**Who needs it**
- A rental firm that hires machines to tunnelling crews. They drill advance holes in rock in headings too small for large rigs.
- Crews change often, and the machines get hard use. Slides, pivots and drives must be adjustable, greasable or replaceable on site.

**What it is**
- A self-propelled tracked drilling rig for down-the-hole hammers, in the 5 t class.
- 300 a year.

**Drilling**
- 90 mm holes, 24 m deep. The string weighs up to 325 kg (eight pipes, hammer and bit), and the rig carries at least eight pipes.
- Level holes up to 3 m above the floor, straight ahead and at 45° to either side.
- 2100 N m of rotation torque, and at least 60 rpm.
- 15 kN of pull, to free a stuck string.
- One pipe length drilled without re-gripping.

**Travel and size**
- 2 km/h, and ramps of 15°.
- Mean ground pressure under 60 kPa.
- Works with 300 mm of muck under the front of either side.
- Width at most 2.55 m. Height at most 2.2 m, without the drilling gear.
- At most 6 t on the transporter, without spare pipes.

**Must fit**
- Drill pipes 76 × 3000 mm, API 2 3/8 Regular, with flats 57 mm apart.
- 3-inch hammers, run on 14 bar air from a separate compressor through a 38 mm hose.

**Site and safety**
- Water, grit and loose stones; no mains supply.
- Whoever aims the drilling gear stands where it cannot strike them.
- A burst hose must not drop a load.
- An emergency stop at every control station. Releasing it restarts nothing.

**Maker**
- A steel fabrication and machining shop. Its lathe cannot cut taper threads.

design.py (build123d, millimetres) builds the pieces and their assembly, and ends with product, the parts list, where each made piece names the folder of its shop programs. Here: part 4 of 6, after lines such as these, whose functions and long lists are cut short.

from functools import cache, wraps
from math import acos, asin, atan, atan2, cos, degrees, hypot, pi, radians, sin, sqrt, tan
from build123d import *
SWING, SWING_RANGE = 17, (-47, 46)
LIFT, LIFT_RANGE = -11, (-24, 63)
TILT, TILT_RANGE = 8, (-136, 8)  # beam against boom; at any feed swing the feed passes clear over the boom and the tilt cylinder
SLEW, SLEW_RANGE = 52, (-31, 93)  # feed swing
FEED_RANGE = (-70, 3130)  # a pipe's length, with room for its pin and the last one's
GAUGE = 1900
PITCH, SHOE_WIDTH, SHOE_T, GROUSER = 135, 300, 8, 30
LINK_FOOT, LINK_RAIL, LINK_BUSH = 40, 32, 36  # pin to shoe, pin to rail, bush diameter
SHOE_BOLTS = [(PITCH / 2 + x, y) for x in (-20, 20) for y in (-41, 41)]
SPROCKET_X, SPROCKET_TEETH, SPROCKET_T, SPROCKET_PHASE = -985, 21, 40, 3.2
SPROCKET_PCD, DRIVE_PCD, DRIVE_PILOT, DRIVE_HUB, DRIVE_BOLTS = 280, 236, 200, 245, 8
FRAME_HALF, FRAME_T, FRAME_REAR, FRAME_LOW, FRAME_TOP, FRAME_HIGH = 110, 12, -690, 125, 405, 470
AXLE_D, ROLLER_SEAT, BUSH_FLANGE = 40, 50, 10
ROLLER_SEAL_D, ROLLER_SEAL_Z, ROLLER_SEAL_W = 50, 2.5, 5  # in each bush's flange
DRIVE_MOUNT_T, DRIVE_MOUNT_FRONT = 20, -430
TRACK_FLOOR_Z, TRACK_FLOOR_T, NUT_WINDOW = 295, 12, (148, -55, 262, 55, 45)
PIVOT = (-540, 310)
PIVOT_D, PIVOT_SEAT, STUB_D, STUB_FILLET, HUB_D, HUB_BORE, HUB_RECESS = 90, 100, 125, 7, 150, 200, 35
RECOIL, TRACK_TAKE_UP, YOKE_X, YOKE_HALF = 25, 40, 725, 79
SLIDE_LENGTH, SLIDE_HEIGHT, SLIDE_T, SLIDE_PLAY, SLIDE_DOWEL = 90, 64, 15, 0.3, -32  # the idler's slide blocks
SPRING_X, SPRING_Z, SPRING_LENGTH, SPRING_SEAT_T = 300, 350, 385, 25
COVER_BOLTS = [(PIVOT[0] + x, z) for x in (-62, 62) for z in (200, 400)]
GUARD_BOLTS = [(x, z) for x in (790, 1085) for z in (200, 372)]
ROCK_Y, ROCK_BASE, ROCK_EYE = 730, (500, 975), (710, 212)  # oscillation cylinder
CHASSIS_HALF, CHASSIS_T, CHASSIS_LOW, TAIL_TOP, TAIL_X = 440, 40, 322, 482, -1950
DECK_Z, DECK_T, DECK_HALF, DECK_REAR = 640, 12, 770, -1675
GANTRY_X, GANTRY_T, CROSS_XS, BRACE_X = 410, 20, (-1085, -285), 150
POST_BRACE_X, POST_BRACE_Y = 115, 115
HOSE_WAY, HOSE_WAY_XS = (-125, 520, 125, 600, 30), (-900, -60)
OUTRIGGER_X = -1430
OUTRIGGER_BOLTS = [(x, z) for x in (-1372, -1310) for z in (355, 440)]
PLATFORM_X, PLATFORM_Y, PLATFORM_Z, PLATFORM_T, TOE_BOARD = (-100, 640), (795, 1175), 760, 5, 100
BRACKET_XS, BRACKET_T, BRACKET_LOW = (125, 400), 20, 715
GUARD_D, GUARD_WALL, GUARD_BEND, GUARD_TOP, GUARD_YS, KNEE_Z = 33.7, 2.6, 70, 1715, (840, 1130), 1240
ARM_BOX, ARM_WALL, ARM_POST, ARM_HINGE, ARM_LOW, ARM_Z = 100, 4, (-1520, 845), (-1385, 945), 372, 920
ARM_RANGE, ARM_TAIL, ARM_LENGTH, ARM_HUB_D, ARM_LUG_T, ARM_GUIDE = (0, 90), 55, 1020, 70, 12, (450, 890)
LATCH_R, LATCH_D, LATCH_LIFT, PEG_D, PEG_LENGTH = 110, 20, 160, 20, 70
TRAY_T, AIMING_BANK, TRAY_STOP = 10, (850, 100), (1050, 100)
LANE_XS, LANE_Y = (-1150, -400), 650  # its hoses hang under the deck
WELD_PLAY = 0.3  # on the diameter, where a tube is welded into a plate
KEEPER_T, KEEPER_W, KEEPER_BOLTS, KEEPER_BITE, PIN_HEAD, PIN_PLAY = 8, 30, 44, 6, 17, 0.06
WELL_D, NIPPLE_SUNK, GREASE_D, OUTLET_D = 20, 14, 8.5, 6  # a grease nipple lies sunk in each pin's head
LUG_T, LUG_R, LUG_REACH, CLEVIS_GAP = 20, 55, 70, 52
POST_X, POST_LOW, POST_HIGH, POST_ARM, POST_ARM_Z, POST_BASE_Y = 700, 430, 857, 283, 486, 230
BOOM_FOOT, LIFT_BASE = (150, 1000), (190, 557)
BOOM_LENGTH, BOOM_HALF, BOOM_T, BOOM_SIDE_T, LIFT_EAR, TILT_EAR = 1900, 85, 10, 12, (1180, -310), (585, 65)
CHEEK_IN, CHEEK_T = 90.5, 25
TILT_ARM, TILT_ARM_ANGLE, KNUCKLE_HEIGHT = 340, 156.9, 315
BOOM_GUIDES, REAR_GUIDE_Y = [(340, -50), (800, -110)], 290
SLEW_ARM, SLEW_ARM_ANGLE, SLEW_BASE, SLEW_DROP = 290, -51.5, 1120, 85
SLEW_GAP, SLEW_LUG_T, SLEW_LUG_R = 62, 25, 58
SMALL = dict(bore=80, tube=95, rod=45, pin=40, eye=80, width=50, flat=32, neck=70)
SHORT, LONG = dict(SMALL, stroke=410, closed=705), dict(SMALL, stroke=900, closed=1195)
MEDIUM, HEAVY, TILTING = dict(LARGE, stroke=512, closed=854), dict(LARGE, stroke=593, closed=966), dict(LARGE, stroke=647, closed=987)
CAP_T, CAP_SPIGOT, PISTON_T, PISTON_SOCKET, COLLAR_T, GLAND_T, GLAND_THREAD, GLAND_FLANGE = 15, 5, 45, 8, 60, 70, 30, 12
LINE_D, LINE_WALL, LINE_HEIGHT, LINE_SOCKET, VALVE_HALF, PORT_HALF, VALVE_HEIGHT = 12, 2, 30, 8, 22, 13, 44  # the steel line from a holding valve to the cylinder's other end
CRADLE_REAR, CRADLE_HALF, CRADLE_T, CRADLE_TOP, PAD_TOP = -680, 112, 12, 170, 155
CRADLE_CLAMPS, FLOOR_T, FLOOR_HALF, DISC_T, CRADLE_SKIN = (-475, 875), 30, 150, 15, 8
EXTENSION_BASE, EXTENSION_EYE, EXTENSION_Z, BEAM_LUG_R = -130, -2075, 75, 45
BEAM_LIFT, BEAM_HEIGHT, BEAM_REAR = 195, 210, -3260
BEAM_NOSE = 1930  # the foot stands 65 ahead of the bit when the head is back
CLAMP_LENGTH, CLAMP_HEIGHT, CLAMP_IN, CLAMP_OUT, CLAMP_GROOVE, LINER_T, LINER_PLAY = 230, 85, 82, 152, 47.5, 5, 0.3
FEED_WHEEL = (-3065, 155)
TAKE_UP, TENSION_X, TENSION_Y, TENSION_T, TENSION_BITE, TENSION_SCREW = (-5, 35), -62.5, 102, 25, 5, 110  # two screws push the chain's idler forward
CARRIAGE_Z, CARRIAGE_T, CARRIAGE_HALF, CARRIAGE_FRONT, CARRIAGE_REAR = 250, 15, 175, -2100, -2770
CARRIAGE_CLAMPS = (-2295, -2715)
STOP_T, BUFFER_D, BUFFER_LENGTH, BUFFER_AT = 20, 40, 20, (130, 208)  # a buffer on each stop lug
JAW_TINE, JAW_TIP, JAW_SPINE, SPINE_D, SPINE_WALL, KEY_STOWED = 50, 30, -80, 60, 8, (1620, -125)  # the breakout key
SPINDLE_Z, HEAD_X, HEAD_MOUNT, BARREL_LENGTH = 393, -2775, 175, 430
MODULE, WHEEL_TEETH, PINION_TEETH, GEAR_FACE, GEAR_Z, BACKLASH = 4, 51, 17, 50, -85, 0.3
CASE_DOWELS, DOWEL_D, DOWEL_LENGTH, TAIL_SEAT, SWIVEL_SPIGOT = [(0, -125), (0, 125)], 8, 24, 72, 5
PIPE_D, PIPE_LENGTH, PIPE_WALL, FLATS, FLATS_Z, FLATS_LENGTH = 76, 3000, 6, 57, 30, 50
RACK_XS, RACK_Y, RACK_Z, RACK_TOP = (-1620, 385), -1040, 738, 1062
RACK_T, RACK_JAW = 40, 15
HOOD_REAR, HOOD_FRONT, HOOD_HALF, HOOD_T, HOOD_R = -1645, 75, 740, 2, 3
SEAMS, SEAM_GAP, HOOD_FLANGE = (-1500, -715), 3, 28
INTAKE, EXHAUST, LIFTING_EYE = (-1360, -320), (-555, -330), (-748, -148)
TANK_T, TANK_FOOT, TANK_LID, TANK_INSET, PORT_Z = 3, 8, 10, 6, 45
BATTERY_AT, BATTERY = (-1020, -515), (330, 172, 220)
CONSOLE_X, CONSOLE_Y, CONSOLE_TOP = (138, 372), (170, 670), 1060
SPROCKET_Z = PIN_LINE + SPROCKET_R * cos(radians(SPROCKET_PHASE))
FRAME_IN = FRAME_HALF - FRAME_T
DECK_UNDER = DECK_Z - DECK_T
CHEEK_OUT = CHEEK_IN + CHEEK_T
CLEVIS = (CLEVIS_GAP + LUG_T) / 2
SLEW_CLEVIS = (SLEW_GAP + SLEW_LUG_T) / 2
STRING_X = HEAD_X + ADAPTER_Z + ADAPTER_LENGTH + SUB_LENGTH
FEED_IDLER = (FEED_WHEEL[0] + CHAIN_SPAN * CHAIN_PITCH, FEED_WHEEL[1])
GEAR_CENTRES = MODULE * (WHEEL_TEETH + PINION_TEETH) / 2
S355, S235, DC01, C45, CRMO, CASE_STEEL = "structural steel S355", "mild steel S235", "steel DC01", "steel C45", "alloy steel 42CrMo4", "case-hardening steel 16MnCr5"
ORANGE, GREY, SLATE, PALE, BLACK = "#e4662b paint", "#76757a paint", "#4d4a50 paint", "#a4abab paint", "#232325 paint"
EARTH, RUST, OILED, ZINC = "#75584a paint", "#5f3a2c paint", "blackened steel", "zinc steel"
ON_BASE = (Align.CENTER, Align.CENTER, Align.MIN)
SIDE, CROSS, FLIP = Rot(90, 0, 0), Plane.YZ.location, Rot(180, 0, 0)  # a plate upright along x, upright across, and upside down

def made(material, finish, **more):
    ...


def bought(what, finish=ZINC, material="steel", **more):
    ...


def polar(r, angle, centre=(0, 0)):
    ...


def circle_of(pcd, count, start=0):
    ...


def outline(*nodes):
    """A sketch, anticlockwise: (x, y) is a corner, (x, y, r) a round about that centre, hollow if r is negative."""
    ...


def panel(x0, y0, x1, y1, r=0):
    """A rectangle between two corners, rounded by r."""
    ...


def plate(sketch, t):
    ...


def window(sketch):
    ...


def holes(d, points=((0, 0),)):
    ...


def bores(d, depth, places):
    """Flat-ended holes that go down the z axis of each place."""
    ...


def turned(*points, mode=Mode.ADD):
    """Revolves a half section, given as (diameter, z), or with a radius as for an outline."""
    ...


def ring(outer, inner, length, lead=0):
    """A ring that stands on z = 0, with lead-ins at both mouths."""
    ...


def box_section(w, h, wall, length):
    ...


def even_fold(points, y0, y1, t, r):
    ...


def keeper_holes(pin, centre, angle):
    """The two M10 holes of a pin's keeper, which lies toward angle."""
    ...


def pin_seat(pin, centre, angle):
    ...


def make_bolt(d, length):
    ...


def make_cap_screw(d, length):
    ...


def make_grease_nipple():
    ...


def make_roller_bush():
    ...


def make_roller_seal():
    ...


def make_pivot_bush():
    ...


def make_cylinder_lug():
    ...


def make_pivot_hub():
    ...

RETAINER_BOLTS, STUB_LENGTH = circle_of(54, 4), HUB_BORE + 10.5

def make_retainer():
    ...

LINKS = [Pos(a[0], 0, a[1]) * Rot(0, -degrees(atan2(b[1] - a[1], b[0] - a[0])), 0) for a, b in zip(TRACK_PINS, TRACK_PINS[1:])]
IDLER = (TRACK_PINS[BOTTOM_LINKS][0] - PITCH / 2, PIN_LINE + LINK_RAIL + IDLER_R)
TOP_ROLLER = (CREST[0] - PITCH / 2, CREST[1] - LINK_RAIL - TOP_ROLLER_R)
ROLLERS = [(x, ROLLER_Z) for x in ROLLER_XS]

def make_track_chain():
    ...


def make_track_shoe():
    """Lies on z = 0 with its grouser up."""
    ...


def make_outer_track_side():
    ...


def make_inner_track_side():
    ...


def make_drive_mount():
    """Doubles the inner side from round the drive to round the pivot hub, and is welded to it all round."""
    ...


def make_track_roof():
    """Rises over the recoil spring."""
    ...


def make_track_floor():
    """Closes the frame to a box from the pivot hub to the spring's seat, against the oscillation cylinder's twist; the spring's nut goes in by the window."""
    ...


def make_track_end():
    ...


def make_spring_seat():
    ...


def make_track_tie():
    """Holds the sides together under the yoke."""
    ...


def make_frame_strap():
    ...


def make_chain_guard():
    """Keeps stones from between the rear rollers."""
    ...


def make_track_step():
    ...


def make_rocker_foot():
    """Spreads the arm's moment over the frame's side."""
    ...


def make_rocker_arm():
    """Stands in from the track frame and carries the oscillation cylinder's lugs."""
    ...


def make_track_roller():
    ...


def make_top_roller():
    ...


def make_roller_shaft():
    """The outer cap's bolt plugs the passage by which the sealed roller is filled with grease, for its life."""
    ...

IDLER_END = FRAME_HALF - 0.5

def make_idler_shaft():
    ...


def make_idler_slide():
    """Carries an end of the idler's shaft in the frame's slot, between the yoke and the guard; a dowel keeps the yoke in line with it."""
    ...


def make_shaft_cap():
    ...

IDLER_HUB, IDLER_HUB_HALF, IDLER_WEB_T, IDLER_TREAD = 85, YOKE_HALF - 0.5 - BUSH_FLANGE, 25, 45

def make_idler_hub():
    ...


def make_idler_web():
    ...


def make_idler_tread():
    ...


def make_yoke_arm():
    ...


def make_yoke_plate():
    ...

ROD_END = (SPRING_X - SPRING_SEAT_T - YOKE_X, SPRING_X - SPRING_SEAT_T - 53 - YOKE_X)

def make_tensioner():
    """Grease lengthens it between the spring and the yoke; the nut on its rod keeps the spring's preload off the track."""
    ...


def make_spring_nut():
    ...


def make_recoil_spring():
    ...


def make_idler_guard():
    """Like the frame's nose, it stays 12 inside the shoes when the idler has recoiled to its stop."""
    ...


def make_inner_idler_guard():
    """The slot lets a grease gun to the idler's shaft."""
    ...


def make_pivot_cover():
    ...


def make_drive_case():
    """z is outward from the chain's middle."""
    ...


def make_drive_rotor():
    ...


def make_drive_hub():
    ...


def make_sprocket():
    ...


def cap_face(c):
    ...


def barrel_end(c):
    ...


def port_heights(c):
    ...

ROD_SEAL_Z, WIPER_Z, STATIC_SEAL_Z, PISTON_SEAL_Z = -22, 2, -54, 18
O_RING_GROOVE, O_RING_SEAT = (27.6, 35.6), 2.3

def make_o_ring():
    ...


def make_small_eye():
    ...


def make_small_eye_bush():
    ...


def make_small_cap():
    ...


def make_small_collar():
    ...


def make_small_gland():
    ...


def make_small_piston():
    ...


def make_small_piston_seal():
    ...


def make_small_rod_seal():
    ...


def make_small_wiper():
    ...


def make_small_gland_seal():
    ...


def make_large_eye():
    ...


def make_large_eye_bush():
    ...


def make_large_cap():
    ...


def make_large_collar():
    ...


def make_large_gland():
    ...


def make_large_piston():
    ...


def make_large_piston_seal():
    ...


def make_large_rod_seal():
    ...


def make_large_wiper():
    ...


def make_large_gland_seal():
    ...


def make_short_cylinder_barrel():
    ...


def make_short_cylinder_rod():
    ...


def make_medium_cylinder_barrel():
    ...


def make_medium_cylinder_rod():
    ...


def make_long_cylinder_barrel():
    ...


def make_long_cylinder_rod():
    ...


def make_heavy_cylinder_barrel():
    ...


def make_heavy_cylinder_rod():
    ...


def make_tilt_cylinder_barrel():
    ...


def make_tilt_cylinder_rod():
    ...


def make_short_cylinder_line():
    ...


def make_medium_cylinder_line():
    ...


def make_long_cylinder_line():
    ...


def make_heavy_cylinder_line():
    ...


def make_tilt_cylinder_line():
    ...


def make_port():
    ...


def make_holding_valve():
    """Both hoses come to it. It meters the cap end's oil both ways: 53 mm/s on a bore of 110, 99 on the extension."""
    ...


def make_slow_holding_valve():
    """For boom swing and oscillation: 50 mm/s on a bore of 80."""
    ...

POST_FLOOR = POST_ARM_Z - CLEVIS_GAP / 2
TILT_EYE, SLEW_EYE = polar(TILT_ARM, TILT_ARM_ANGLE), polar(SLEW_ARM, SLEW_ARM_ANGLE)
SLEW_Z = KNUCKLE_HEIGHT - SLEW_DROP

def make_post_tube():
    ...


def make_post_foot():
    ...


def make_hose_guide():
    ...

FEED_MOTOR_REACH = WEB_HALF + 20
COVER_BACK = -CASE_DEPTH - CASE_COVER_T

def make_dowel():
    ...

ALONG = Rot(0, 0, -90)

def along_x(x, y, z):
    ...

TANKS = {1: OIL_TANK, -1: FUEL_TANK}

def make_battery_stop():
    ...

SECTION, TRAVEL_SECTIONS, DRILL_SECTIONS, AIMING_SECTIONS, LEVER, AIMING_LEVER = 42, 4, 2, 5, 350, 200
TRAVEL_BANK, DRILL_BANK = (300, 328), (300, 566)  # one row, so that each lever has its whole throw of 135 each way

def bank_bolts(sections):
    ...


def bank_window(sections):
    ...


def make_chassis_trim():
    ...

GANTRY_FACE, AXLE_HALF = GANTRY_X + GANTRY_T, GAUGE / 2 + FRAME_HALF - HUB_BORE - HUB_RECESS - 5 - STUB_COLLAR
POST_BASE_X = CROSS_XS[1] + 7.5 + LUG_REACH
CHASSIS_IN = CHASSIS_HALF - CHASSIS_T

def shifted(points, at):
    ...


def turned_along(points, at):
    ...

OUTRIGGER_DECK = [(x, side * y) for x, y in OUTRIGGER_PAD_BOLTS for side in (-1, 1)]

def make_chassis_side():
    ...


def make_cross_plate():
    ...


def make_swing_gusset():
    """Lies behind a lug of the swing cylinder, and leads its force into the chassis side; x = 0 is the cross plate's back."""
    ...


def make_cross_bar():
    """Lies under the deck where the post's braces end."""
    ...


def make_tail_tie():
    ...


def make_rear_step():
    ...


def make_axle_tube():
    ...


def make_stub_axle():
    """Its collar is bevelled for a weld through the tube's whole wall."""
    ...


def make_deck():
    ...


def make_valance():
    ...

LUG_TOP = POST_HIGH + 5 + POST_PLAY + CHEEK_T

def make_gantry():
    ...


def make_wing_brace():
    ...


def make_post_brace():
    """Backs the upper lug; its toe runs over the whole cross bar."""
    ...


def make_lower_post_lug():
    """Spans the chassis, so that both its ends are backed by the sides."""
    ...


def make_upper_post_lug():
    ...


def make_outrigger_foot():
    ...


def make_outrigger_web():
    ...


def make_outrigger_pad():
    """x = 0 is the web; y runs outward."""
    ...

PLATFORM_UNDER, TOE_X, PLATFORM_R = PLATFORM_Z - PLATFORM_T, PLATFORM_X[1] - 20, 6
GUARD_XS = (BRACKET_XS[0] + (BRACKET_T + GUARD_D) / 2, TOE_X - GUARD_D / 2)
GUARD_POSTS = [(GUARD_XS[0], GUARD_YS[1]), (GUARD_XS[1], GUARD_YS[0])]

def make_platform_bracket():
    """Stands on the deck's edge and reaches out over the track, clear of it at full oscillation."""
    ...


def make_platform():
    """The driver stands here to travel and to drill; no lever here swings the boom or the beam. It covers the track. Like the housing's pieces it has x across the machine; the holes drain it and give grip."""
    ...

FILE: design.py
@made(S235, GREY)
def make_toe_board():
    r, inner, outer = PLATFORM_R + 0.2, PLATFORM_Y[0] + PLATFORM_T, PLATFORM_Y[1] - PLATFORM_T
    with BuildPart() as p:
        plate(outline((inner + r, PLATFORM_Z + r, r), (outer - r, PLATFORM_Z + r, r), (outer, PLATFORM_Z + TOE_BOARD), (inner, PLATFORM_Z + TOE_BOARD)), PLATFORM_T)
    return p.part


@made(S235, GREY)
def make_guard_rail():
    """Runs behind the driver and round the platform's front; he gets on at the rear, over the track's step."""
    (rear, front), corner = GUARD_POSTS, (GUARD_XS[1], GUARD_YS[1])
    with BuildPart() as p:
        with BuildLine() as path:
            FilletPolyline((*rear, BRACKET_LOW), (*rear, GUARD_TOP), (*corner, GUARD_TOP), (*front, GUARD_TOP), (*front, BRACKET_LOW), radius=GUARD_BEND)
        with BuildSketch(Plane((*rear, BRACKET_LOW))):
            Circle(GUARD_D / 2)
            Circle(GUARD_D / 2 - GUARD_WALL, mode=Mode.SUBTRACT)
        sweep(path=path.line)
    return p.part


@made(S235, GREY)
def make_knee_bar():
    """Lies against the outside of both posts; its z is the machine's -y."""
    r = GUARD_D / 2
    with BuildPart() as p:
        even_fold([(GUARD_XS[1] + r, r - GUARD_YS[0]), (GUARD_XS[1] + r, -r - GUARD_YS[1]), (GUARD_XS[0] - r, -r - GUARD_YS[1])], -25, 25, PLATFORM_T, PLATFORM_R)
    return p.part


@made(S235, RUST)
def make_pipe_rack():
    """Two pipes wide; its foot grips the deck's edge."""
    outer, inner, under, foot = RACK_Y - PIPE_D / 2 - 1, RACK_Y + 1.5 * PIPE_D + 1, RACK_Z - 25, -HOOD_HALF - 5
    relief = [(y - DECK_HALF, DECK_Z + z) for y, z in ((0, -4), (-4, 0), (0, 4), (4, 0))]
    with BuildPart() as p:
        body = [(outer - 20, under + 5, 5), (-DECK_HALF - 25, under), (-DECK_HALF - 25, DECK_UNDER - RACK_JAW), (-DECK_HALF, DECK_UNDER - RACK_JAW), *relief, (foot, DECK_Z), (foot, RACK_Z + 40), (inner + 30, RACK_Z + 70)]
        plate(outline(*body, (inner + 12, RACK_TOP + 40, 12), (inner, RACK_Z), (outer, RACK_Z), (outer - 12, RACK_TOP - 12, 12)), RACK_T)
    return p.part


@made(S355, GREY)
def make_rack_bracket():
    """Carries the rear rack and the deck's corner on the chassis side, over the tail tie."""
    knee = TAIL_TOP + 38
    with BuildPart() as p:
        plate(outline((-DECK_HALF, DECK_UNDER - RACK_JAW), (-CHASSIS_HALF, knee), (-CHASSIS_HALF, TAIL_TOP), (-CHASSIS_IN, TAIL_TOP), (-CHASSIS_IN, knee), (50 - CHASSIS_IN, DECK_UNDER), (-DECK_HALF, DECK_UNDER)), RACK_T)
    return p.part


# ---------------------------------------------------------------- the aiming console; its lugs and arm have the hinge at their origin

ARM_HALF, HINGE_SPAN = ARM_BOX / 2, 2 * (CRADLE_HALF + DISC_T)  # it turns on a cradle pin
ARM_HUB_TOP, TRAY_TOP = ARM_Z + ARM_HALF + 8, ARM_Z + ARM_HALF + TRAY_T
HINGE_TOP = ARM_HUB_TOP + BUSH_FLANGE + 1 + ARM_LUG_T
ARM_HUB_LOW = HINGE_TOP - HINGE_SPAN + ARM_LUG_T + BUSH_FLANGE
LUG_POST, HINGE_KEEPER = (ARM_POST[0] - ARM_HINGE[0], ARM_POST[1] - ARM_HINGE[1]), 225
LATCH_HOLE = LATCH_D + 0.5
ARM_HOLES = [(ARM_HUB_D + WELD_PLAY, 0), (LATCH_HOLE, LATCH_R)]
PEGS = [(LATCH_R, -ARM_HALF - PEG_D / 2), (-ARM_HALF - PEG_D / 2, LATCH_R)]


def round_the_post():
    """The outline's corners on the two sides of the post that look away from the hinge."""
    return [(LUG_POST[0] + x * (ARM_HALF - 8), LUG_POST[1] + y * (ARM_HALF - 8), 22) for x, y in ((-1, 1), (-1, -1), (1, -1))]


@made(S355, GREY)
def make_arm_outrigger():
    return box_section(ARM_BOX, ARM_BOX, ARM_WALL, ARM_POST[1] - ARM_HALF - CHASSIS_HALF)


@made(S355, GREY)
def make_arm_post():
    return box_section(ARM_BOX, ARM_BOX, ARM_WALL, HINGE_TOP - ARM_LUG_T - ARM_LOW)


@made(S355, GREY)
def make_lower_arm_lug():
    half = ARM_HALF + WELD_PLAY / 2
    with BuildPart() as p:
        plate(outline(*round_the_post(), (0, 0, 45)), ARM_LUG_T)
        window(Pos(*LUG_POST) * panel(-half, -half, half, half, 2 * ARM_WALL))
        holes(SMALL["pin"])
    return p.part


@made(S355, GREY)
def make_upper_arm_lug():
    """Caps the post. The arm swings from peg to peg, and the latch pin holds it at either."""
    latches = [polar(LATCH_R, angle) for angle in ARM_RANGE]
    with BuildPart() as p:
        plate(outline(*round_the_post(), *[(*at, 28) for at in (PEGS[0], *latches, PEGS[1])]), ARM_LUG_T)
        pin_seat(SMALL["pin"], (0, 0), HINGE_KEEPER)
        holes(LATCH_HOLE, latches)
        holes(PEG_D + WELD_PLAY, PEGS)
    return p.part


@made(S235, GREY)
def make_stop_peg():
    with BuildPart() as p:
        Cylinder(PEG_D / 2, PEG_LENGTH, align=ON_BASE)
    return p.part


@made(S355, ORANGE)
def make_console_arm():
    """Lies along z, with the hinge along y."""
    with BuildPart() as p:
        with Locations((0, 0, -ARM_TAIL)):
            add(box_section(ARM_BOX, ARM_BOX, ARM_WALL, ARM_TAIL + ARM_LENGTH))
        for d, z in ARM_HOLES:
            bores(d, ARM_BOX, [Pos(0, -ARM_HALF, z) * SIDE])
    return p.part


@made(S355, ORANGE)
def make_arm_hub():
    return ring(ARM_HUB_D, ROLLER_SEAT, ARM_HUB_TOP - ARM_HUB_LOW, 1)


AIMING_BOLTS = turned_along(bank_bolts(AIMING_SECTIONS), AIMING_BANK)


@made(S235, ORANGE)
def make_console_tray():
    """Reaches from the arm toward the driver, so that the hoses drop beside the arm."""
    with BuildPart() as p:
        plate(panel(AIMING_BANK[0] - 180, -30, TRAY_STOP[0] + 40, AIMING_BANK[1] + 55, 12), TRAY_T)
        window(Pos(*AIMING_BANK) * Rot(0, 0, 90) * bank_window(AIMING_SECTIONS))
        holes(8, AIMING_BOLTS)
        holes(22.5, [TRAY_STOP])
    return p.part


@bought(f"ball lock pin {LATCH_D} x 135 with button handle and lanyard", "steel", grams=430)
def make_latch_pin():
    d = LATCH_D - 0.1
    with BuildPart() as p:
        turned((0, -150), (d - 4, -150), (d, -146), (d, 0), (32, 0), (32, 6), (22, 14), (22, 28), (40, 34), (40, 42), (12, 42), (12, 48), (0, 48))
    return p.part


# ---------------------------------------------------------------- assembly helpers

UP, DOWN, FORE, AFT, LEFT, RIGHT, OUT = (0, 0, 1), (0, 0, -1), (1, 0, 0), (-1, 0, 0), (0, 1, 0), (0, -1, 0), "out"
SIDES = (-1, 1)
BODIES, JOINS, GROUPS, COUNT, BOXES = {"chassis": []}, [], [], {}, {}


class Bench:
    """Pieces that are put together in one frame, and then go into the parent as one, from the side way."""

    def __init__(self, name, parent=None, place=Location(), body=None, way=UP, travel=600, side=None):
        self.name, self.parent, self.way, self.travel, self.steps, self.copies = name, parent, way, travel, [], []
        self.frame = parent.frame * place if parent else place
        self.body, self.path = body or parent.body, None
        self.side = side or (parent.side if parent else 1)

    def point(self, x=0, y=0, z=0):
        return list((self.frame * Pos(x, y, z)).position)

    def direction(self, way):
        return heading(self.frame, way)

    def find(self, piece):
        return [name for name, copy in self.copies if copy.label.endswith(piece)]

    def close(self):
        GROUPS.append({"group": self.name, "steps": self.steps})
        way_in = {"path": [self.direction(move) for move in self.path]} if self.path else {"from": self.direction(self.way), "travel": self.travel}
        self.parent.steps.append({"put": ["@" + self.name], **way_in})
        self.parent.copies += self.copies


def heading(frame, way):
    return [round(v, 11) + 0.0 for v in (frame * Pos(way)).position - frame.position]


def extent(copy, frame):
    """The lowest and highest corner of a copy's box, seen in a frame."""
    box, place = BOXES[copy.label], frame.inverse() * copy.location
    corners = [tuple((place * Pos(x, y, z)).position) for x in (box.min.X, box.max.X) for y in (box.min.Y, box.max.Y) for z in (box.min.Z, box.max.Z)]
    return [min(c) for c in zip(*corners)], [max(c) for c in zip(*corners)]


def adjoin(a, b, frame):
    (low, high), (other_low, other_high) = extent(a, frame), extent(b, frame)
    return all(lo - 1 < hi for lo, hi in zip(low + other_low, other_high + high))


def Fork(bench, place, body, side=1):
    """A place on another link, for pieces that are fitted in the steps of this bench."""
    spot = Bench(body, bench, place, body, side=side)
    spot.steps, spot.copies = bench.steps, bench.copies
    return spot


def fit(piece, benches, places=(Location(),), way=None, travel=None, body=None, path=(), after=(), singly=False, unit=False, **joins):
    """Copies of a piece on each bench, once the benches named by after have gone in.

    places may depend on the bench's side, which for a cylinder is its sizes. way is where it comes from: along its own z, unless given, or by the moves of path. singly: one copy a step.
    unit: it comes with the piece before, as part of one bought unit. Each join names the pieces that it is made to.
    """
    for bench in after:
        bench.close()
    if piece.label not in BOXES:
        BOXES[piece.label] = piece.bounding_box()
    copies = []
    for bench in benches if isinstance(benches, list) else [benches]:
        moves = {}
        for place in places(bench.side) if callable(places) else places:
            COUNT[piece.label] = COUNT.get(piece.label, 0) + 1
            name, copy = f"{piece.label}-{COUNT[piece.label]}", bench.frame * place * piece
            BODIES.setdefault(body.format(name=bench.name, parent=bench.parent and bench.parent.body) if body else bench.body, []).append(name)
            for how, others in joins.items():
                JOINS.extend([name, other, how] for other, shape in bench.copies if shape.label in others.split(", ") and adjoin(copy, shape, bench.frame))
            if way in (None, "own x", "wound"):
                toward = heading(bench.frame * place, FORE if way else UP)
            else:
                toward = bench.direction((0, 1 if place.position.Y > 0 else -1, 0) if way == OUT else way)
            moves.setdefault(name if singly else str(toward), (toward, []))[1].append(name)
            bench.copies.append((name, copy))
            copies.append(copy)
        for toward, names in moves.values():
            if unit:
                bench.steps[-1]["put"] += names
            elif way == "wound":
                bench.steps.append({"put": names, "in_place": "wound"})
            elif path:
                bench.steps.append({"put": names, "path": [bench.direction(move) for move in path]})
            else:
                bench.steps.append({"put": names, "from": toward, "travel": travel or (300 if way else round(BOXES[piece.label].size.Z + 20))})
    return copies


def facing(side):
    """Turns z to that side."""
    return Rot(-90 * side, 0, 0)


def upright(*ys):
    """Plates drawn in the side view, at those y."""
    return [Pos(0, y, 0) * SIDE for y in ys]


def both(y):
    return upright(-y, y)


def sideways(points, y):
    """Places on the face at y, looking out, for points (x, z)."""
    return [Pos(x, y, z) * facing(1 if y > 0 else -1) for x, z in points]


def level(points, z, turn=Location()):
    return [Pos(x, y, z) * turn for x, y in points]


def within(frames, places):
    return [frame * place for frame in frames for place in places]


def keeper_at(pin_d):
    return Pos(pin_d / 2 - KEEPER_BITE + 0.5 + KEEPER_W / 2, 0, KEEPER_T / 2)


def keeper_bolts(pin_d):
    return level(keeper_holes(pin_d, (0, 0), 0), KEEPER_T)


def between(base, tip, pin_axis, port):
    """A cylinder's frame and length: z from base to tip, y along its pins, and x, its ports, toward port."""
    line = Vector(tip) - Vector(base)
    across = Vector(pin_axis).cross(line)
    return Plane(base, across if across.dot(Vector(port)) > 0 else -across, line).location, line.length


class Ram:
    """A hydraulic cylinder from a pin on one bench to a pin on another. aside: its ports are turned so far about the barrel. valve_end: 0 is the cap's, 1 the rod's."""

    def __init__(self, name, sizes, home, base, far, tip, pin_axis, port, way, aside=0, valve_end=0):
        self.name, self.sizes, self.home, self.far, self.valve_end = name, sizes, home, far, valve_end
        self.base, self.tip, self.axis = home.point(*base), far.point(*tip), home.direction(pin_axis)
        place, self.length = between(base, (home.frame.inverse() * far.frame * Pos(tip)).position, pin_axis, port)
        self.out = self.length - sizes["closed"]
        self.barrel = Bench(name + " barrel", home, place, name + " barrel", heading(place.inverse(), way), side=sizes)
        self.ports = Fork(self.barrel, Rot(0, 0, aside), self.barrel.body, sizes)
        self.rod = Bench(name + " rod", self.barrel, Pos(0, 0, cap_face(sizes) + self.out), name + " rod", travel=sizes["stroke"] + 200)
        self.gland = Bench(name + " gland", self.rod, Pos(0, 0, barrel_end(sizes) - cap_face(sizes) - self.out), name + " barrel", DOWN, sizes["stroke"] + 200)


# ---------------------------------------------------------------- assembly

if __name__ == "__main__":
    rig = Bench("rig", body="chassis")
    hand = {-1: "right", 1: "left"}
    outriggers = [Bench(f"{hand[s]} outrigger", rig, way=(0, s, 0), side=s) for s in SIDES]
    tracks = [Bench(f"{hand[s]} track", rig, Pos(0, s * GAUGE / 2, 0), f"{hand[s]} track", (0, s, 0), side=s) for s in SIDES]
    rollers = [Bench(f"{t.name} roller {k + 1}", t, Pos(x, 0, z) * SIDE, f"{t.name} roller {k + 1}", RIGHT, 300) for t in tracks for k, (x, z) in enumerate(ROLLERS)]
    top_rollers = [Bench(f"{t.name} top roller", t, Pos(TOP_ROLLER[0], 0, TOP_ROLLER[1]) * SIDE, f"{t.name} top roller", LEFT, 300) for t in tracks]
    yokes = [Bench(f"{t.name} yoke", t, body=f"{t.name} yoke", way=FORE, travel=900) for t in tracks]
    spring_nuts = [Bench(f"{t.name} spring nut", t, along_x(YOKE_X + ROD_END[0], 0, SPRING_Z) * FLIP, f"{t.name} yoke") for t in tracks]
    for bench in spring_nuts:
        bench.path = [(0, 0, 60), (0, 400, 0)]
    idlers = [Bench(f"{t.name} idler", t, Pos(IDLER[0], 0, IDLER[1]) * SIDE, f"{t.name} idler", FORE) for t in tracks]
    hubs = [Bench(f"{t.name} drive", t, Pos(SPROCKET_X, 0, SPROCKET_Z) * facing(t.side), f"{t.name} drive") for t in tracks]
    post = Bench("post", rig, Pos(POST_X, 0, 0) * Rot(0, 0, SWING), "post", FORE)
    boom = Bench("boom", rig, post.frame * Pos(BOOM_FOOT[0], 0, BOOM_FOOT[1]) * Rot(0, -LIFT, 0), "boom", UP, 900)
    knuckle = Bench("knuckle", rig, boom.frame * Pos(BOOM_LENGTH, 0, 0) * Rot(0, -TILT, 0), "knuckle", FORE)
    cradle = Bench("cradle", knuckle, Pos(0, 0, KNUCKLE_HEIGHT) * Rot(0, 0, SLEW), "cradle")
    beam = Bench("beam", rig, cradle.frame * Pos(0, 0, BEAM_LIFT), "beam")
    feed_wheel = Bench("feed sprocket", beam, Pos(FEED_WHEEL[0], 0, FEED_WHEEL[1]) * SIDE, "feed sprocket", LEFT, 300)
    feed_idler = Bench("feed idler", beam, Pos(FEED_IDLER[0], 0, FEED_IDLER[1]) * SIDE, "feed idler", LEFT)
    feed_motor = Bench("feed motor", beam, Pos(FEED_WHEEL[0], -FEED_MOTOR_REACH, FEED_WHEEL[1]) * SIDE)
    carriage = Bench("carriage", beam, body="carriage")
    head = Bench("head", carriage, Pos(HEAD_X, 0, SPINDLE_Z) * CROSS, way=DOWN)
    motors = [Bench(f"{hand[s]} rotation motor", head, Pos(s * GEAR_CENTRES, 0, COVER_BACK) * Rot(0, 180, 0), side=s) for s in SIDES]
    breakout_key = Bench("breakout key", beam, along_x(*KEY_STOWED, BEAM_HEIGHT / 2 + 0.5), way=AFT, travel=150)
    arm = Bench("console arm", rig, Pos(*ARM_HINGE), "console arm", FORE, 250)
    console = Bench("console", rig)
    travel_bank, drill_bank = (Fork(console, Pos(*at, CONSOLE_TOP), "chassis", count) for at, count in ((TRAVEL_BANK, TRAVEL_SECTIONS), (DRILL_BANK, DRILL_SECTIONS)))
    aiming_bank = Fork(arm, Pos(*AIMING_BANK, TRAY_TOP) * Rot(0, 0, -90), arm.body, AIMING_SECTIONS)
    silencer = Bench("silencer", rig, Pos(*EXHAUST), way=RIGHT, travel=120)
    cleaner = Bench("air cleaner", rig, Pos(INTAKE[0], 0, 0), travel=900)
    tanks = oil_tank, fuel_tank = [Bench(name, rig, Pos(t["x"], t["y"], DECK_Z + TANK_FOOT), travel=900, side=s) for name, (s, t) in zip(("oil tank", "fuel tank"), TANKS.items())]
    rear_hood, front_hood = Bench("rear hood", rig, travel=1400), Bench("front hood", rig, travel=1400)
    doors = [Bench(f"{hand[s]} door", rig, Pos(sum(SEAMS) / 2, 0, 0) * Rot(0, 0, 90 * s), travel=1000) for s in SIDES]

    rocks = [Ram(f"{t.name} cylinder", SHORT, rig, (ROCK_BASE[0], t.side * ROCK_Y, ROCK_BASE[1]), t, (ROCK_EYE[0], t.side * (ROCK_Y - GAUGE / 2), ROCK_EYE[1]), LEFT, FORE, FORE) for t in tracks]
    swing_ram = Ram("swing cylinder", SHORT, rig, (POST_BASE_X, POST_BASE_Y, POST_ARM_Z), post, (0, POST_ARM, POST_ARM_Z), UP, RIGHT, FORE)
    lift_ram = Ram("lift cylinder", HEAVY, post, (LIFT_BASE[0], 0, LIFT_BASE[1]), boom, (LIFT_EAR[0], 0, LIFT_EAR[1]), LEFT, DOWN, FORE)
    tilt_ram = Ram("tilt cylinder", TILTING, boom, (TILT_EAR[0], 0, TILT_EAR[1]), knuckle, (TILT_EYE[0], 0, TILT_EYE[1]), LEFT, UP, UP, aside=-90)
    slew_ram = Ram("feed swing cylinder", MEDIUM, cradle, (SLEW_BASE, 0, -SLEW_DROP), knuckle, (*SLEW_EYE, SLEW_Z), UP, LEFT, RIGHT)
    extension_ram = Ram("extension cylinder", LONG, cradle, (EXTENSION_BASE, 0, EXTENSION_Z), beam, (EXTENSION_EYE, 0, EXTENSION_Z - BEAM_LIFT), LEFT, DOWN, AFT, aside=90, valve_end=1)
    rams = [*rocks, swing_ram, extension_ram, slew_ram, lift_ram, tilt_ram]
    short, small, large = rams[:3], rams[:4], rams[4:]
    for ram, parent in ((lift_ram, rig), (tilt_ram, rig), (slew_ram, knuckle)):
        ram.barrel.parent = parent
    swing_ram.barrel.way, swing_ram.barrel.travel, extension_ram.barrel.way, extension_ram.barrel.travel = UP, 1200, UP, 900
    slew_ram.barrel.path = [(0, 0, 212), (-500, 0, 0)]
    barrels, ported, rod_benches, glands = (lambda some, k=k: [getattr(ram, k) for ram in some] for k in ("barrel", "ports", "rod", "gland"))

    TUBES = "Short cylinder barrel, Medium cylinder barrel, Long cylinder barrel, Heavy cylinder barrel, Tilt cylinder barrel"
    at_tip = lambda c: [Pos(0, 0, c["closed"] - cap_face(c)) * Rot(0, 90, 0) * SIDE]
    at_mouth = lambda c: [Pos(0, 0, barrel_end(c))]
    ends = [Location(), Rot(0, 0, 180)]
    at_base = [Rot(0, -90, 0) * SIDE]
    port_places = lambda k: lambda c: [Pos(c["tube"] / 2, 0, port_heights(c)[k]) * Rot(0, 90, 0) * ends[k]]
    line_places = lambda half: lambda c: [Pos(c["tube"] / 2 + LINE_HEIGHT, 0, port_heights(c)[0] + half - LINE_SOCKET)]
    TUBES_AND_LINES = TUBES + ", " + TUBES.replace("barrel", "line")
    bush_pair = lambda half: [Pos(0, 0, half), Pos(0, 0, -half) * FLIP]
    seal_pair = lambda half: within(bush_pair(half), [Pos(0, 0, ROLLER_SEAL_Z)])
    hub_at = lambda s: Pos(PIVOT[0], s * (FRAME_HALF - HUB_BORE - HUB_RECESS), PIVOT[1]) * facing(s)
    stub_at = lambda s: Pos(0, s * GAUGE / 2, 0) * hub_at(s) * Pos(0, 0, -5)
    knuckle_hub_at, hub_bushes = Pos(0, 0, KNUCKLE_HEIGHT - 5) * FLIP, [FLIP, Pos(0, 0, HUB_BORE)]
    stub_end = Pos(0, 0, STUB_LENGTH)
    retainer_bolts = [stub_end * at for at in level(RETAINER_BOLTS, 12)]
    in_side_view = lambda x, y, z, angle: Pos(x, y, z) * Rot(0, -angle, 0) * facing(1 if y > 0 else -1)
    sprocket_turn = lambda s: Rot(0, 0, s * (90 + SPROCKET_PHASE))
    rocker_x = ROCK_EYE[0] - LUG_REACH - 20
    clamp_places = lambda xs, z, turn: [Pos(x, 0, z) * turn * Rot(0, 0, 90 - 90 * s) for x in xs for s in SIDES]
    cradle_clamps, carriage_clamps = clamp_places(CRADLE_CLAMPS, PAD_TOP - BEAM_LIFT, Location()), clamp_places(CARRIAGE_CLAMPS, CARRIAGE_Z, FLIP)
    clamps = [Bench(f"clamp {k + 1}", beam, at, "cradle" if k < 4 else "carriage", LEFT, 100) for k, at in enumerate(cradle_clamps + carriage_clamps)]
    for clamp in clamps[:4]:
        clamp.parent = rig
    head.parent = beam
    stop_xs = [at + end + s * (BUFFER_LENGTH + (CLAMP_LENGTH + STOP_T) / 2) for at, end, s in zip(reversed(CARRIAGE_CLAMPS), FEED_RANGE, SIDES)]
    stop_lugs = [Pos(x, 0, 0) * Rot(0, 0, 90 - 90 * s) * CROSS for x in stop_xs for s in SIDES]
    buffers = [along_x(x - end * STOP_T / 2, s * BUFFER_AT[0], BUFFER_AT[1]) * Rot(90 + 90 * end, 0, 0) for x, end in zip(stop_xs, SIDES) for s in SIDES]
    tension_at = lambda s, x: Pos(FEED_IDLER[0] + x, s * TENSION_Y, FEED_IDLER[1]) * Rot(90 - 90 * s, 0, 0) * CROSS
    tension_screws = [Bench(f"{hand[s]} tension screw", beam, tension_at(s, TENSION_BITE - AXLE_D / 2) * FLIP) for s in SIDES]
    for bench in tension_screws:
        bench.path = [(0, 0, 62), (200, 0, 0)]
    nose = Pos(BEAM_NOSE + 10, 0, 0) * CROSS
    pinion_turn = lambda s: Rot(0, 0, 180 if s < 0 else 180 / PINION_TEETH)
    string = Pos(STRING_X, 0, SPINDLE_Z) * CROSS
    rack_rows = [(-2172, 0, 0), (-2262, 1, 0), (-2203, 0, 1), (-2230, 1, 1), (-2165, 0, 2), (-2222, 1, 2), (-2270, 0, 3), (-2200, 1, 3), (-2235, 1, 4)]
    spare_pipes = [Pos(x, RACK_Y + column * PIPE_D, RACK_Z + (row + 0.5) * PIPE_D) * CROSS * Rot(0, 0, 20 * row) for x, column, row in rack_rows]

    # Where each pin's head lies: z out of the fork, x toward its keeper
    rock_pins = [rig.frame * in_side_view(x, s * (ROCK_Y - CLEVIS - LUG_T / 2), z, 180) * FLIP for s in SIDES for x, z in (ROCK_BASE, ROCK_EYE)]
    rock_base_pins, rock_eye_pins = rock_pins[0::2], rock_pins[1::2]
    swing_base_pin = Pos(POST_BASE_X, POST_BASE_Y, POST_ARM_Z - CLEVIS - LUG_T / 2) * Rot(0, 0, 180) * FLIP
    swing_eye_pin = post.frame * Pos(0, POST_ARM, POST_ARM_Z + CLEVIS + LUG_T / 2) * Rot(0, 0, -90)
    slew_base_pin = cradle.frame * Pos(SLEW_BASE, 0, -SLEW_DROP - SLEW_CLEVIS - SLEW_LUG_T / 2) * FLIP
    slew_eye_pin = knuckle.frame * Pos(*SLEW_EYE, SLEW_Z + SLEW_CLEVIS + SLEW_LUG_T / 2) * Rot(0, 0, SLEW_ARM_ANGLE + 180)
    extension_eye_pin = beam.frame * in_side_view(EXTENSION_EYE, -CLEVIS - LUG_T / 2, EXTENSION_Z - BEAM_LIFT, 90)
    extension_base_pin = cradle.frame * in_side_view(EXTENSION_BASE, -CRADLE_HALF - DISC_T, EXTENSION_Z, 90)
    king_pin = Pos(POST_X, 0, LUG_TOP) * Rot(0, 0, 180)
    foot_pin, tip_pin = post.frame * in_side_view(BOOM_FOOT[0], CHEEK_OUT, BOOM_FOOT[1], -90), knuckle.frame * in_side_view(0, CHEEK_OUT, 0, 90)
    bosses = lambda x, z: [in_side_view(x, s * CHEEK_OUT, z, 90) for s in SIDES]
    heavy_pins = [(bench.body, bench.frame * bosses(*at)[1]) for bench, at in ((post, LIFT_BASE), (boom, LIFT_EAR), (boom, TILT_EAR), (knuckle, TILT_EYE))]
    pins = {
        "clevis": [("chassis", at) for at in (*rock_base_pins, swing_base_pin)] + [(t.body, at) for t, at in zip(tracks, rock_eye_pins)] + [("post", swing_eye_pin), ("beam", extension_eye_pin)],
        "cradle": [("cradle", extension_base_pin), ("chassis", Pos(*ARM_HINGE, HINGE_TOP) * Rot(0, 0, HINGE_KEEPER))], "swing": [("cradle", slew_base_pin), ("knuckle", slew_eye_pin)],
        "cylinder": heavy_pins, "boom": [("post", foot_pin), ("knuckle", tip_pin)], "king": [("chassis", king_pin)]}
    forks = {kind: [Fork(rig, at, body) for body, at in some] for kind, some in pins.items()}
    forks_40, forks_50, forks_60 = forks["clevis"] + forks["cradle"], forks["cylinder"] + forks["swing"], forks["boom"] + forks["king"]

    # Screws and nuts go in with threadlocker, but for those of settings and the board's box; the head's flanges, the filter and the exhaust flange get jointing paste
    assembly = Compound(children=[
        # chassis, arc welded
        *fit(make_axle_tube(), rig, [Pos(PIVOT[0], AXLE_HALF, PIVOT[1]) * SIDE]),  # Axle tube
        *fit(make_stub_axle(), rig, [stub_at(s) for s in SIDES], weld="Axle tube"),  # Stub axle
        *fit(make_chassis_side(), rig, both(CHASSIS_HALF - CHASSIS_T / 2), UP, weld="Axle tube"),  # Chassis side
        *fit(make_cross_plate(), rig, [Pos(x, 0, 0) * CROSS for x in CROSS_XS], UP, 400, weld="Chassis side"),  # Cross plate
        *fit(make_cross_bar(), rig, [Pos(BRACE_X - 6, 0, 0) * CROSS], UP, weld="Chassis side"),  # Cross bar
        *fit(make_swing_gusset(), rig, [Pos(CROSS_XS[1] - 7.5, 0, POST_ARM_Z + s * CLEVIS) for s in SIDES], UP, weld="Cross plate, Chassis side", singly=True),  # Swing gusset
        *fit(make_tail_tie(), rig, [Pos(HOOD_REAR + 40, CHASSIS_IN, 400) * SIDE], UP, weld="Chassis side"),  # Tail tie
        *fit(make_hose_guide(), rig, [Pos(HOOD_REAR + 40, REAR_GUIDE_Y, 450) * Rot(90, 0, 0) * CROSS], UP, weld="Tail tie"),  # Hose guide
        *fit(make_rear_step(), rig, upright(CHASSIS_IN - 10), AFT, weld="Chassis side"),  # Rear step
        *fit(make_gantry(), rig, [Pos(GANTRY_X + GANTRY_T / 2, 0, 0) * CROSS], FORE, weld="Chassis side"),  # Gantry
        *fit(make_lower_post_lug(), rig, [Pos(POST_X, 0, POST_LOW - 5 - CHEEK_T / 2)], FORE, weld="Gantry"),  # Lower post lug
        *fit(make_upper_post_lug(), rig, [Pos(POST_X, 0, LUG_TOP - CHEEK_T / 2)], FORE, weld="Gantry"),  # Upper post lug
        *fit(make_cylinder_lug(), rig, [Pos(POST_BASE_X, POST_BASE_Y, POST_ARM_Z + s * CLEVIS) * Rot(0, 0, 180) for s in SIDES], UP, weld="Cross plate", singly=True),  # Cylinder lug
        *fit(make_cylinder_lug(), rig, [in_side_view(ROCK_BASE[0], s * ROCK_Y + t * CLEVIS, ROCK_BASE[1], 180) for s in SIDES for t in SIDES], FORE, weld="Gantry"),  # Cylinder lug
        *fit(make_deck(), rig, [Pos(0, 0, DECK_Z - DECK_T / 2)], UP, 500, weld="Chassis side, Cross plate, Cross bar, Gantry"),  # Deck
        *fit(make_valance(), rig, both(HOOD_HALF - 3), OUT, weld="Deck"),  # Valance
        *fit(make_wing_brace(), rig, both(ROCK_Y - 8), UP, 450, weld="Deck, Gantry"),  # Wing brace
        *fit(make_post_brace(), rig, both(POST_BRACE_Y), UP, 450, weld="Deck, Gantry"),  # Post brace
        *fit(make_platform_bracket(), rig, [Pos(x, 0, 0) * CROSS for x in BRACKET_XS], UP, 450, weld="Deck"),  # Platform bracket
        *fit(make_platform(), rig, [ALONG], UP, weld="Platform bracket"),  # Platform
        *fit(make_toe_board(), rig, [Pos(TOE_X + PLATFORM_T / 2, 0, 0) * CROSS], UP, weld="Platform"),  # Toe board
        *fit(make_guard_rail(), rig, way=UP, weld="Platform, Toe board"),  # Guard rail
        *fit(make_knee_bar(), rig, [Pos(0, 0, KNEE_Z) * SIDE], (1, 1, 0), weld="Guard rail"),  # Knee bar
        *fit(make_battery_stop(), rig, [Pos(BATTERY_AT[0] + s * (BATTERY[0] / 2 + 3.3), BATTERY_AT[1], DECK_Z) * CROSS for s in SIDES], UP, weld="Deck"),  # Battery stop
        *fit(make_pipe_rack(), rig, [Pos(x, 0, 0) * CROSS for x in RACK_XS], RIGHT, weld="Deck"),  # Pipe rack
        *fit(make_rack_bracket(), rig, [Pos(RACK_XS[0], 0, 0) * CROSS], AFT, 400, weld="Deck, Chassis side, Pipe rack"),  # Rack bracket
        *fit(make_hose_guide(), rig, [Pos(x, LANE_Y, DECK_UNDER) * Rot(-90, 0, 0) * CROSS for x in LANE_XS], DOWN, 100, weld="Deck"),  # Hose guide
        *fit(make_arm_outrigger(), rig, [Pos(ARM_POST[0], CHASSIS_HALF, ARM_LOW + ARM_HALF) * facing(1)], weld="Chassis side"),  # Arm outrigger
        *fit(make_arm_post(), rig, [Pos(*ARM_POST, ARM_LOW)], LEFT, weld="Arm outrigger"),  # Arm post
        *fit(make_lower_arm_lug(), rig, [Pos(*ARM_HINGE, HINGE_TOP - HINGE_SPAN + ARM_LUG_T / 2)], UP, weld="Arm post"),  # Lower arm lug
        *fit(make_upper_arm_lug(), rig, [Pos(*ARM_HINGE, HINGE_TOP - ARM_LUG_T / 2)], UP, weld="Arm post"),  # Upper arm lug
        *fit(make_stop_peg(), rig, level(shifted(PEGS, ARM_HINGE), HINGE_TOP + 6 - PEG_LENGTH), weld="Upper arm lug"),  # Stop peg
        *fit(make_chassis_trim(), rig, [Pos(x, y, 0) * SIDE for x in HOSE_WAY_XS for y in (-CHASSIS_HALF, CHASSIS_IN)], OUT, 55),  # Chassis trim
        *fit(make_outrigger_foot(), outriggers, lambda s: upright(s * (CHASSIS_HALF + 6))),  # Outrigger foot
        *fit(make_outrigger_web(), outriggers, lambda s: [Pos(OUTRIGGER_X, 0, 0) * Rot(0, 0, 90 - 90 * s) * CROSS], UP, weld="Outrigger foot"),  # Outrigger web
        *fit(make_outrigger_pad(), outriggers, lambda s: [Pos(OUTRIGGER_X, 0, DECK_UNDER - 6) * Rot(90 - 90 * s, 0, 0)], UP, weld="Outrigger web"),  # Outrigger pad
        *fit(make_bolt(16, 40), rig, [at for s in SIDES for at in sideways(OUTRIGGER_BOLTS, s * (CHASSIS_HALF + 12))], after=outriggers),  # Bolt M16x40

        *fit(make_bolt(12, 25), rig, level(OUTRIGGER_DECK, DECK_UNDER - 12, FLIP)),  # Bolt M12x25
        # track frames and running gear
        *fit(make_inner_track_side(), tracks, lambda s: upright(-s * (FRAME_IN + FRAME_T / 2))),  # Inner track side
        *fit(make_track_end(), tracks, [Pos(FRAME_REAR + 10, 0, 0) * CROSS], AFT, weld="Inner track side"),  # Track end
        *fit(make_outer_track_side(), tracks, lambda s: upright(s * (FRAME_IN + FRAME_T / 2)), OUT, weld="Track end"),  # Outer track side
        *fit(make_pivot_hub(), tracks, lambda s: [hub_at(s)], weld="Inner track side, Outer track side"),  # Pivot hub
        *fit(make_drive_mount(), tracks, lambda s: upright(-s * (FRAME_HALF + DRIVE_MOUNT_T / 2)), OUT, weld="Inner track side, Pivot hub"),  # Drive mount
        *fit(make_spring_seat(), tracks, [Pos(SPRING_X - SPRING_SEAT_T / 2, 0, 0) * CROSS], DOWN, weld="Inner track side, Outer track side"),  # Spring seat
        *fit(make_track_tie(), tracks, [Pos(YOKE_X, 0, 0) * CROSS], DOWN, weld="Inner track side, Outer track side"),  # Track tie
        *fit(make_track_floor(), tracks, [Pos(0, 0, TRACK_FLOOR_Z)], DOWN, weld="Inner track side, Outer track side, Pivot hub, Spring seat"),  # Track floor
        *fit(make_track_roof(), tracks, way=UP, weld="Inner track side, Outer track side, Track end, Spring seat"),  # Track roof
        *fit(make_frame_strap(), tracks, lambda s: upright(s * (FRAME_HALF + 3)), OUT, weld="Outer track side"),  # Frame strap
        *fit(make_chain_guard(), tracks, lambda s: upright(s * (FRAME_HALF + 5)), OUT, weld="Outer track side"),  # Chain guard
        *fit(make_track_step(), tracks, lambda s: sideways([(52, 415)], s * FRAME_HALF), weld="Outer track side"),  # Track step
        *fit(make_rocker_foot(), tracks, lambda s: upright(-s * (FRAME_HALF + LUG_T / 2)), OUT, weld="Inner track side"),  # Rocker foot
        *fit(make_rocker_arm(), tracks, lambda s: [Pos(rocker_x, -s * FRAME_HALF, ROCK_EYE[1]) * Rot(0, 0, 90 + 90 * s) * CROSS], OUT, weld="Rocker foot"),  # Rocker arm
        *fit(make_cylinder_lug(), tracks, lambda s: [in_side_view(ROCK_EYE[0], s * (ROCK_Y - GAUGE / 2) + t * CLEVIS, ROCK_EYE[1], 180) for t in SIDES], FORE, 600, weld="Rocker arm"),  # Cylinder lug
        *fit(make_pivot_bush(), tracks, lambda s: within([hub_at(s)], hub_bushes), travel=130, press="Pivot hub"),  # Pivot bush
        *fit(make_track_roller(), rollers),  # Track roller
        *fit(make_top_roller(), top_rollers),  # Top roller
        *fit(make_roller_bush(), rollers + top_rollers, bush_pair(FRAME_IN - 0.5 - BUSH_FLANGE), press="Track roller, Top roller"),  # Roller bush
        *fit(make_roller_seal(), rollers + top_rollers, seal_pair(FRAME_IN - 0.5 - BUSH_FLANGE)),  # Roller seal
        *fit(make_idler_hub(), idlers, [Pos(0, 0, -IDLER_HUB_HALF)]),  # Idler hub
        *fit(make_idler_web(), idlers, travel=150, weld="Idler hub"),  # Idler web
        *fit(make_idler_tread(), idlers, bush_pair(IDLER_WEB_T / 2), travel=100, weld="Idler web"),  # Idler tread
        *fit(make_roller_bush(), idlers, bush_pair(IDLER_HUB_HALF), press="Idler hub"),  # Roller bush
        *fit(make_roller_seal(), idlers, seal_pair(IDLER_HUB_HALF)),  # Roller seal
        *fit(make_yoke_plate(), yokes, [Pos(YOKE_X + 10, 0, 0) * CROSS]),  # Yoke plate
        *fit(make_yoke_arm(), yokes, both(YOKE_HALF + 7.5), FORE, weld="Yoke plate"),  # Yoke arm
        *fit(make_tensioner(), yokes, [along_x(YOKE_X, 0, SPRING_Z)], AFT),  # Tensioner
        *fit(make_recoil_spring(), yokes, [along_x(SPRING_X, 0, SPRING_Z)], AFT, 450),  # Recoil spring
        *fit(make_spring_nut(), spring_nuts),  # Spring nut
        *fit(make_idler_shaft(), tracks, lambda s: [Pos(IDLER[0], 0, IDLER[1]) * facing(-s)], body="{name} yoke", after=yokes + spring_nuts + idlers + rollers + top_rollers),  # Idler shaft
        *fit(make_idler_slide(), tracks, lambda s: [Pos(IDLER[0], 0, IDLER[1]) * at for at in both(s * (IDLER_END - SLIDE_T / 2))], OUT, 60, "{name} yoke"),  # Idler slide
        *fit(make_dowel(), tracks, [at for s in SIDES for at in sideways([(IDLER[0] + SLIDE_DOWEL, IDLER[1])], s * (IDLER_END - SLIDE_T - DOWEL_LENGTH / 2))], body="{name} yoke", press="Idler slide"),  # Dowel 8x24
        *fit(make_grease_nipple(), tracks, lambda s: sideways([IDLER], -s * (IDLER_END - NIPPLE_SUNK)), body="{name} yoke"),  # Grease nipple
        *fit(make_roller_shaft(), tracks, lambda s: [Pos(x, 0, z) * facing(s) for x, z in (*ROLLERS, TOP_ROLLER)]),  # Roller shaft
        *fit(make_shaft_cap(), tracks, [at for s in SIDES for at in sideways((*ROLLERS, TOP_ROLLER), s * FRAME_HALF)]),  # Shaft cap
        *fit(make_bolt(16, 30), tracks, [at for s in SIDES for at in sideways((*ROLLERS, TOP_ROLLER), s * (FRAME_HALF + 25))]),  # Bolt M16x30
        *fit(make_idler_guard(), tracks, lambda s: upright(s * (FRAME_HALF + 4)), OUT, 15),  # Idler guard
        *fit(make_inner_idler_guard(), tracks, lambda s: upright(-s * (FRAME_HALF + 4)), OUT, 15),  # Inner idler guard
        *fit(make_bolt(10, 20), tracks, [at for s in SIDES for at in sideways(GUARD_BOLTS, s * (FRAME_HALF + 8))]),  # Bolt M10x20
        *fit(make_drive_case(), hubs, body="{parent}"),  # Drive case
        *fit(make_drive_rotor(), hubs, body="{name} rotor", unit=True),  # Drive rotor
        *fit(make_drive_hub(), hubs, lambda s: [sprocket_turn(s)], unit=True),  # Drive hub
        *fit(make_sprocket(), hubs, lambda s: [sprocket_turn(s)], travel=200),  # Sprocket
        *fit(make_bolt(16, 60), hubs, lambda s: within([sprocket_turn(s)], level(circle_of(SPROCKET_PCD, DRIVE_BOLTS), SPROCKET_T / 2))),  # Bolt M16x60
        *fit(make_bolt(16, 50), tracks, lambda s: sideways(shifted(circle_of(DRIVE_PCD, DRIVE_BOLTS), (SPROCKET_X, SPROCKET_Z)), -s * (FRAME_HALF + DRIVE_MOUNT_T)), after=hubs),  # Bolt M16x50
        *fit(make_track_chain(), tracks, way="wound"),  # Track chain
        *fit(make_track_shoe(), tracks, [link * Pos(0, 0, -LINK_FOOT) * FLIP for link in LINKS]),  # Track shoe
        *fit(make_bolt(12, 25), tracks, within(LINKS, level(SHOE_BOLTS, -LINK_FOOT - SHOE_T, FLIP))),  # Bolt M12x25
        *fit(make_retainer(), rig, [stub_at(s) * stub_end for s in SIDES], travel=60, after=tracks),  # Retainer
        *fit(make_bolt(12, 30), rig, within([stub_at(s) for s in SIDES], retainer_bolts)),  # Bolt M12x30
        *fit(make_grease_nipple(), rig, [stub_at(s) * stub_end * Pos(0, 0, -NIPPLE_SUNK) for s in SIDES]),  # Grease nipple
        *fit(make_pivot_cover(), [Fork(rig, t.frame, t.body, t.side) for t in tracks], lambda s: upright(s * (FRAME_HALF + 4)), OUT, 60),  # Pivot cover
        *fit(make_bolt(10, 16), [Fork(rig, t.frame, t.body, t.side) for t in tracks], lambda s: sideways(COVER_BOLTS, s * (FRAME_HALF + 8))),  # Bolt M10x16
        # cylinders
        *fit(make_short_cylinder_barrel(), ported(short), [Pos(0, 0, SHORT["neck"] + CAP_T)]),  # Short cylinder barrel
        *fit(make_medium_cylinder_barrel(), ported([slew_ram]), [Pos(0, 0, MEDIUM["neck"] + CAP_T)]),  # Medium cylinder barrel
        *fit(make_long_cylinder_barrel(), ported([extension_ram]), [Pos(0, 0, LONG["neck"] + CAP_T)]),  # Long cylinder barrel
        *fit(make_heavy_cylinder_barrel(), ported([lift_ram]), [Pos(0, 0, HEAVY["neck"] + CAP_T)]),  # Heavy cylinder barrel
        *fit(make_tilt_cylinder_barrel(), ported([tilt_ram]), [Pos(0, 0, TILTING["neck"] + CAP_T)]),  # Tilt cylinder barrel
        *fit(make_small_cap(), barrels(small), way=DOWN, weld=TUBES),  # Small cap
        *fit(make_large_cap(), barrels(large), way=DOWN, weld=TUBES),  # Large cap
        *fit(make_small_eye(), barrels(small), at_base, DOWN, weld="Small cap"),  # Small eye
        *fit(make_large_eye(), barrels(large), at_base, DOWN, weld="Large cap"),  # Large eye
        *fit(make_slow_holding_valve(), ported(short), port_places(0), weld=TUBES),  # Slow holding valve
        *fit(make_holding_valve(), ported(large), port_places(0), weld=TUBES),  # Holding valve
        *fit(make_port(), extension_ram.ports, port_places(0), weld=TUBES),  # Port
        *fit(make_short_cylinder_line(), ported(short), line_places(VALVE_HALF), weld="Slow holding valve"),  # Short cylinder line
        *fit(make_medium_cylinder_line(), slew_ram.ports, line_places(VALVE_HALF), weld="Holding valve"),  # Medium cylinder line
        *fit(make_long_cylinder_line(), extension_ram.ports, line_places(PORT_HALF), weld="Port"),  # Long cylinder line
        *fit(make_heavy_cylinder_line(), lift_ram.ports, line_places(VALVE_HALF), weld="Holding valve"),  # Heavy cylinder line
        *fit(make_tilt_cylinder_line(), tilt_ram.ports, line_places(VALVE_HALF), weld="Holding valve"),  # Tilt cylinder line
        *fit(make_port(), ported(short + large), port_places(1), UP, 80, weld=TUBES_AND_LINES),  # Port
        *fit(make_holding_valve(), extension_ram.ports, port_places(1), UP, 80, weld=TUBES_AND_LINES),  # Holding valve
        *fit(make_small_collar(), barrels(small), at_mouth, weld=TUBES),  # Small collar
        *fit(make_large_collar(), barrels(large), at_mouth, weld=TUBES),  # Large collar
        *fit(make_small_eye_bush(), barrels(small), at_base, press="Small eye"),  # Small eye bush
        *fit(make_large_eye_bush(), barrels(large), at_base, press="Large eye"),  # Large eye bush
        *fit(make_short_cylinder_rod(), rod_benches(short), [Pos(0, 0, PISTON_T - PISTON_SOCKET)]),  # Short cylinder rod
        *fit(make_medium_cylinder_rod(), rod_benches([slew_ram]), [Pos(0, 0, PISTON_T - PISTON_SOCKET)]),  # Medium cylinder rod
        *fit(make_long_cylinder_rod(), rod_benches([extension_ram]), [Pos(0, 0, PISTON_T - PISTON_SOCKET)]),  # Long cylinder rod
        *fit(make_heavy_cylinder_rod(), rod_benches([lift_ram]), [Pos(0, 0, PISTON_T - PISTON_SOCKET)]),  # Heavy cylinder rod
        *fit(make_tilt_cylinder_rod(), rod_benches([tilt_ram]), [Pos(0, 0, PISTON_T - PISTON_SOCKET)]),  # Tilt cylinder rod
        *fit(make_small_eye(), rod_benches(small), at_tip, UP, weld="Short cylinder rod, Long cylinder rod"),  # Small eye
        *fit(make_large_eye(), rod_benches(large), at_tip, UP, weld="Medium cylinder rod, Heavy cylinder rod, Tilt cylinder rod"),  # Large eye
        *fit(make_small_eye_bush(), rod_benches(small), at_tip, press="Small eye"),  # Small eye bush
        *fit(make_large_eye_bush(), rod_benches(large), at_tip, press="Large eye"),  # Large eye bush
        *fit(make_small_gland(), glands(small)),  # Small gland
        *fit(make_small_rod_seal(), glands(small), [Pos(0, 0, ROD_SEAL_Z)], travel=60),  # Small rod seal
        *fit(make_small_wiper(), glands(small), [Pos(0, 0, WIPER_Z)]),  # Small wiper
        *fit(make_small_gland_seal(), glands(small), [Pos(0, 0, STATIC_SEAL_Z)], DOWN, 40),  # Small gland seal
        *fit(make_large_gland(), glands(large)),  # Large gland
        *fit(make_large_rod_seal(), glands(large), [Pos(0, 0, ROD_SEAL_Z)], travel=60),  # Large rod seal
        *fit(make_large_wiper(), glands(large), [Pos(0, 0, WIPER_Z)]),  # Large wiper
        *fit(make_large_gland_seal(), glands(large), [Pos(0, 0, STATIC_SEAL_Z)], DOWN, 40),  # Large gland seal
        *fit(make_o_ring(), rod_benches(rams), [Pos(0, 0, PISTON_T - PISTON_SOCKET - O_RING_SEAT / 2)], DOWN, after=glands(rams)),  # O-ring 28x3
        *fit(make_small_piston(), rod_benches(small), way=DOWN),  # Small piston
        *fit(make_small_piston_seal(), rod_benches(small), [Pos(0, 0, PISTON_SEAL_Z)], DOWN, 50),  # Small piston seal
        *fit(make_large_piston(), rod_benches(large), way=DOWN),  # Large piston
        *fit(make_large_piston_seal(), rod_benches(large), [Pos(0, 0, PISTON_SEAL_Z)], DOWN, 50),  # Large piston seal
        *fit(make_cap_screw(20, 50), rod_benches(rams), [Pos(0, 0, 21) * FLIP]),  # Cap screw M20x50
        # swing post, boom, knuckle and cradle, arc welded and bored in line
        *fit(make_post_tube(), post, [Pos(0, 0, POST_LOW)], after=rod_benches(rams)),  # Post tube
        *fit(make_post_foot(), post, [Pos(0, 0, POST_FLOOR - LUG_T / 2)], DOWN, weld="Post tube"),  # Post foot
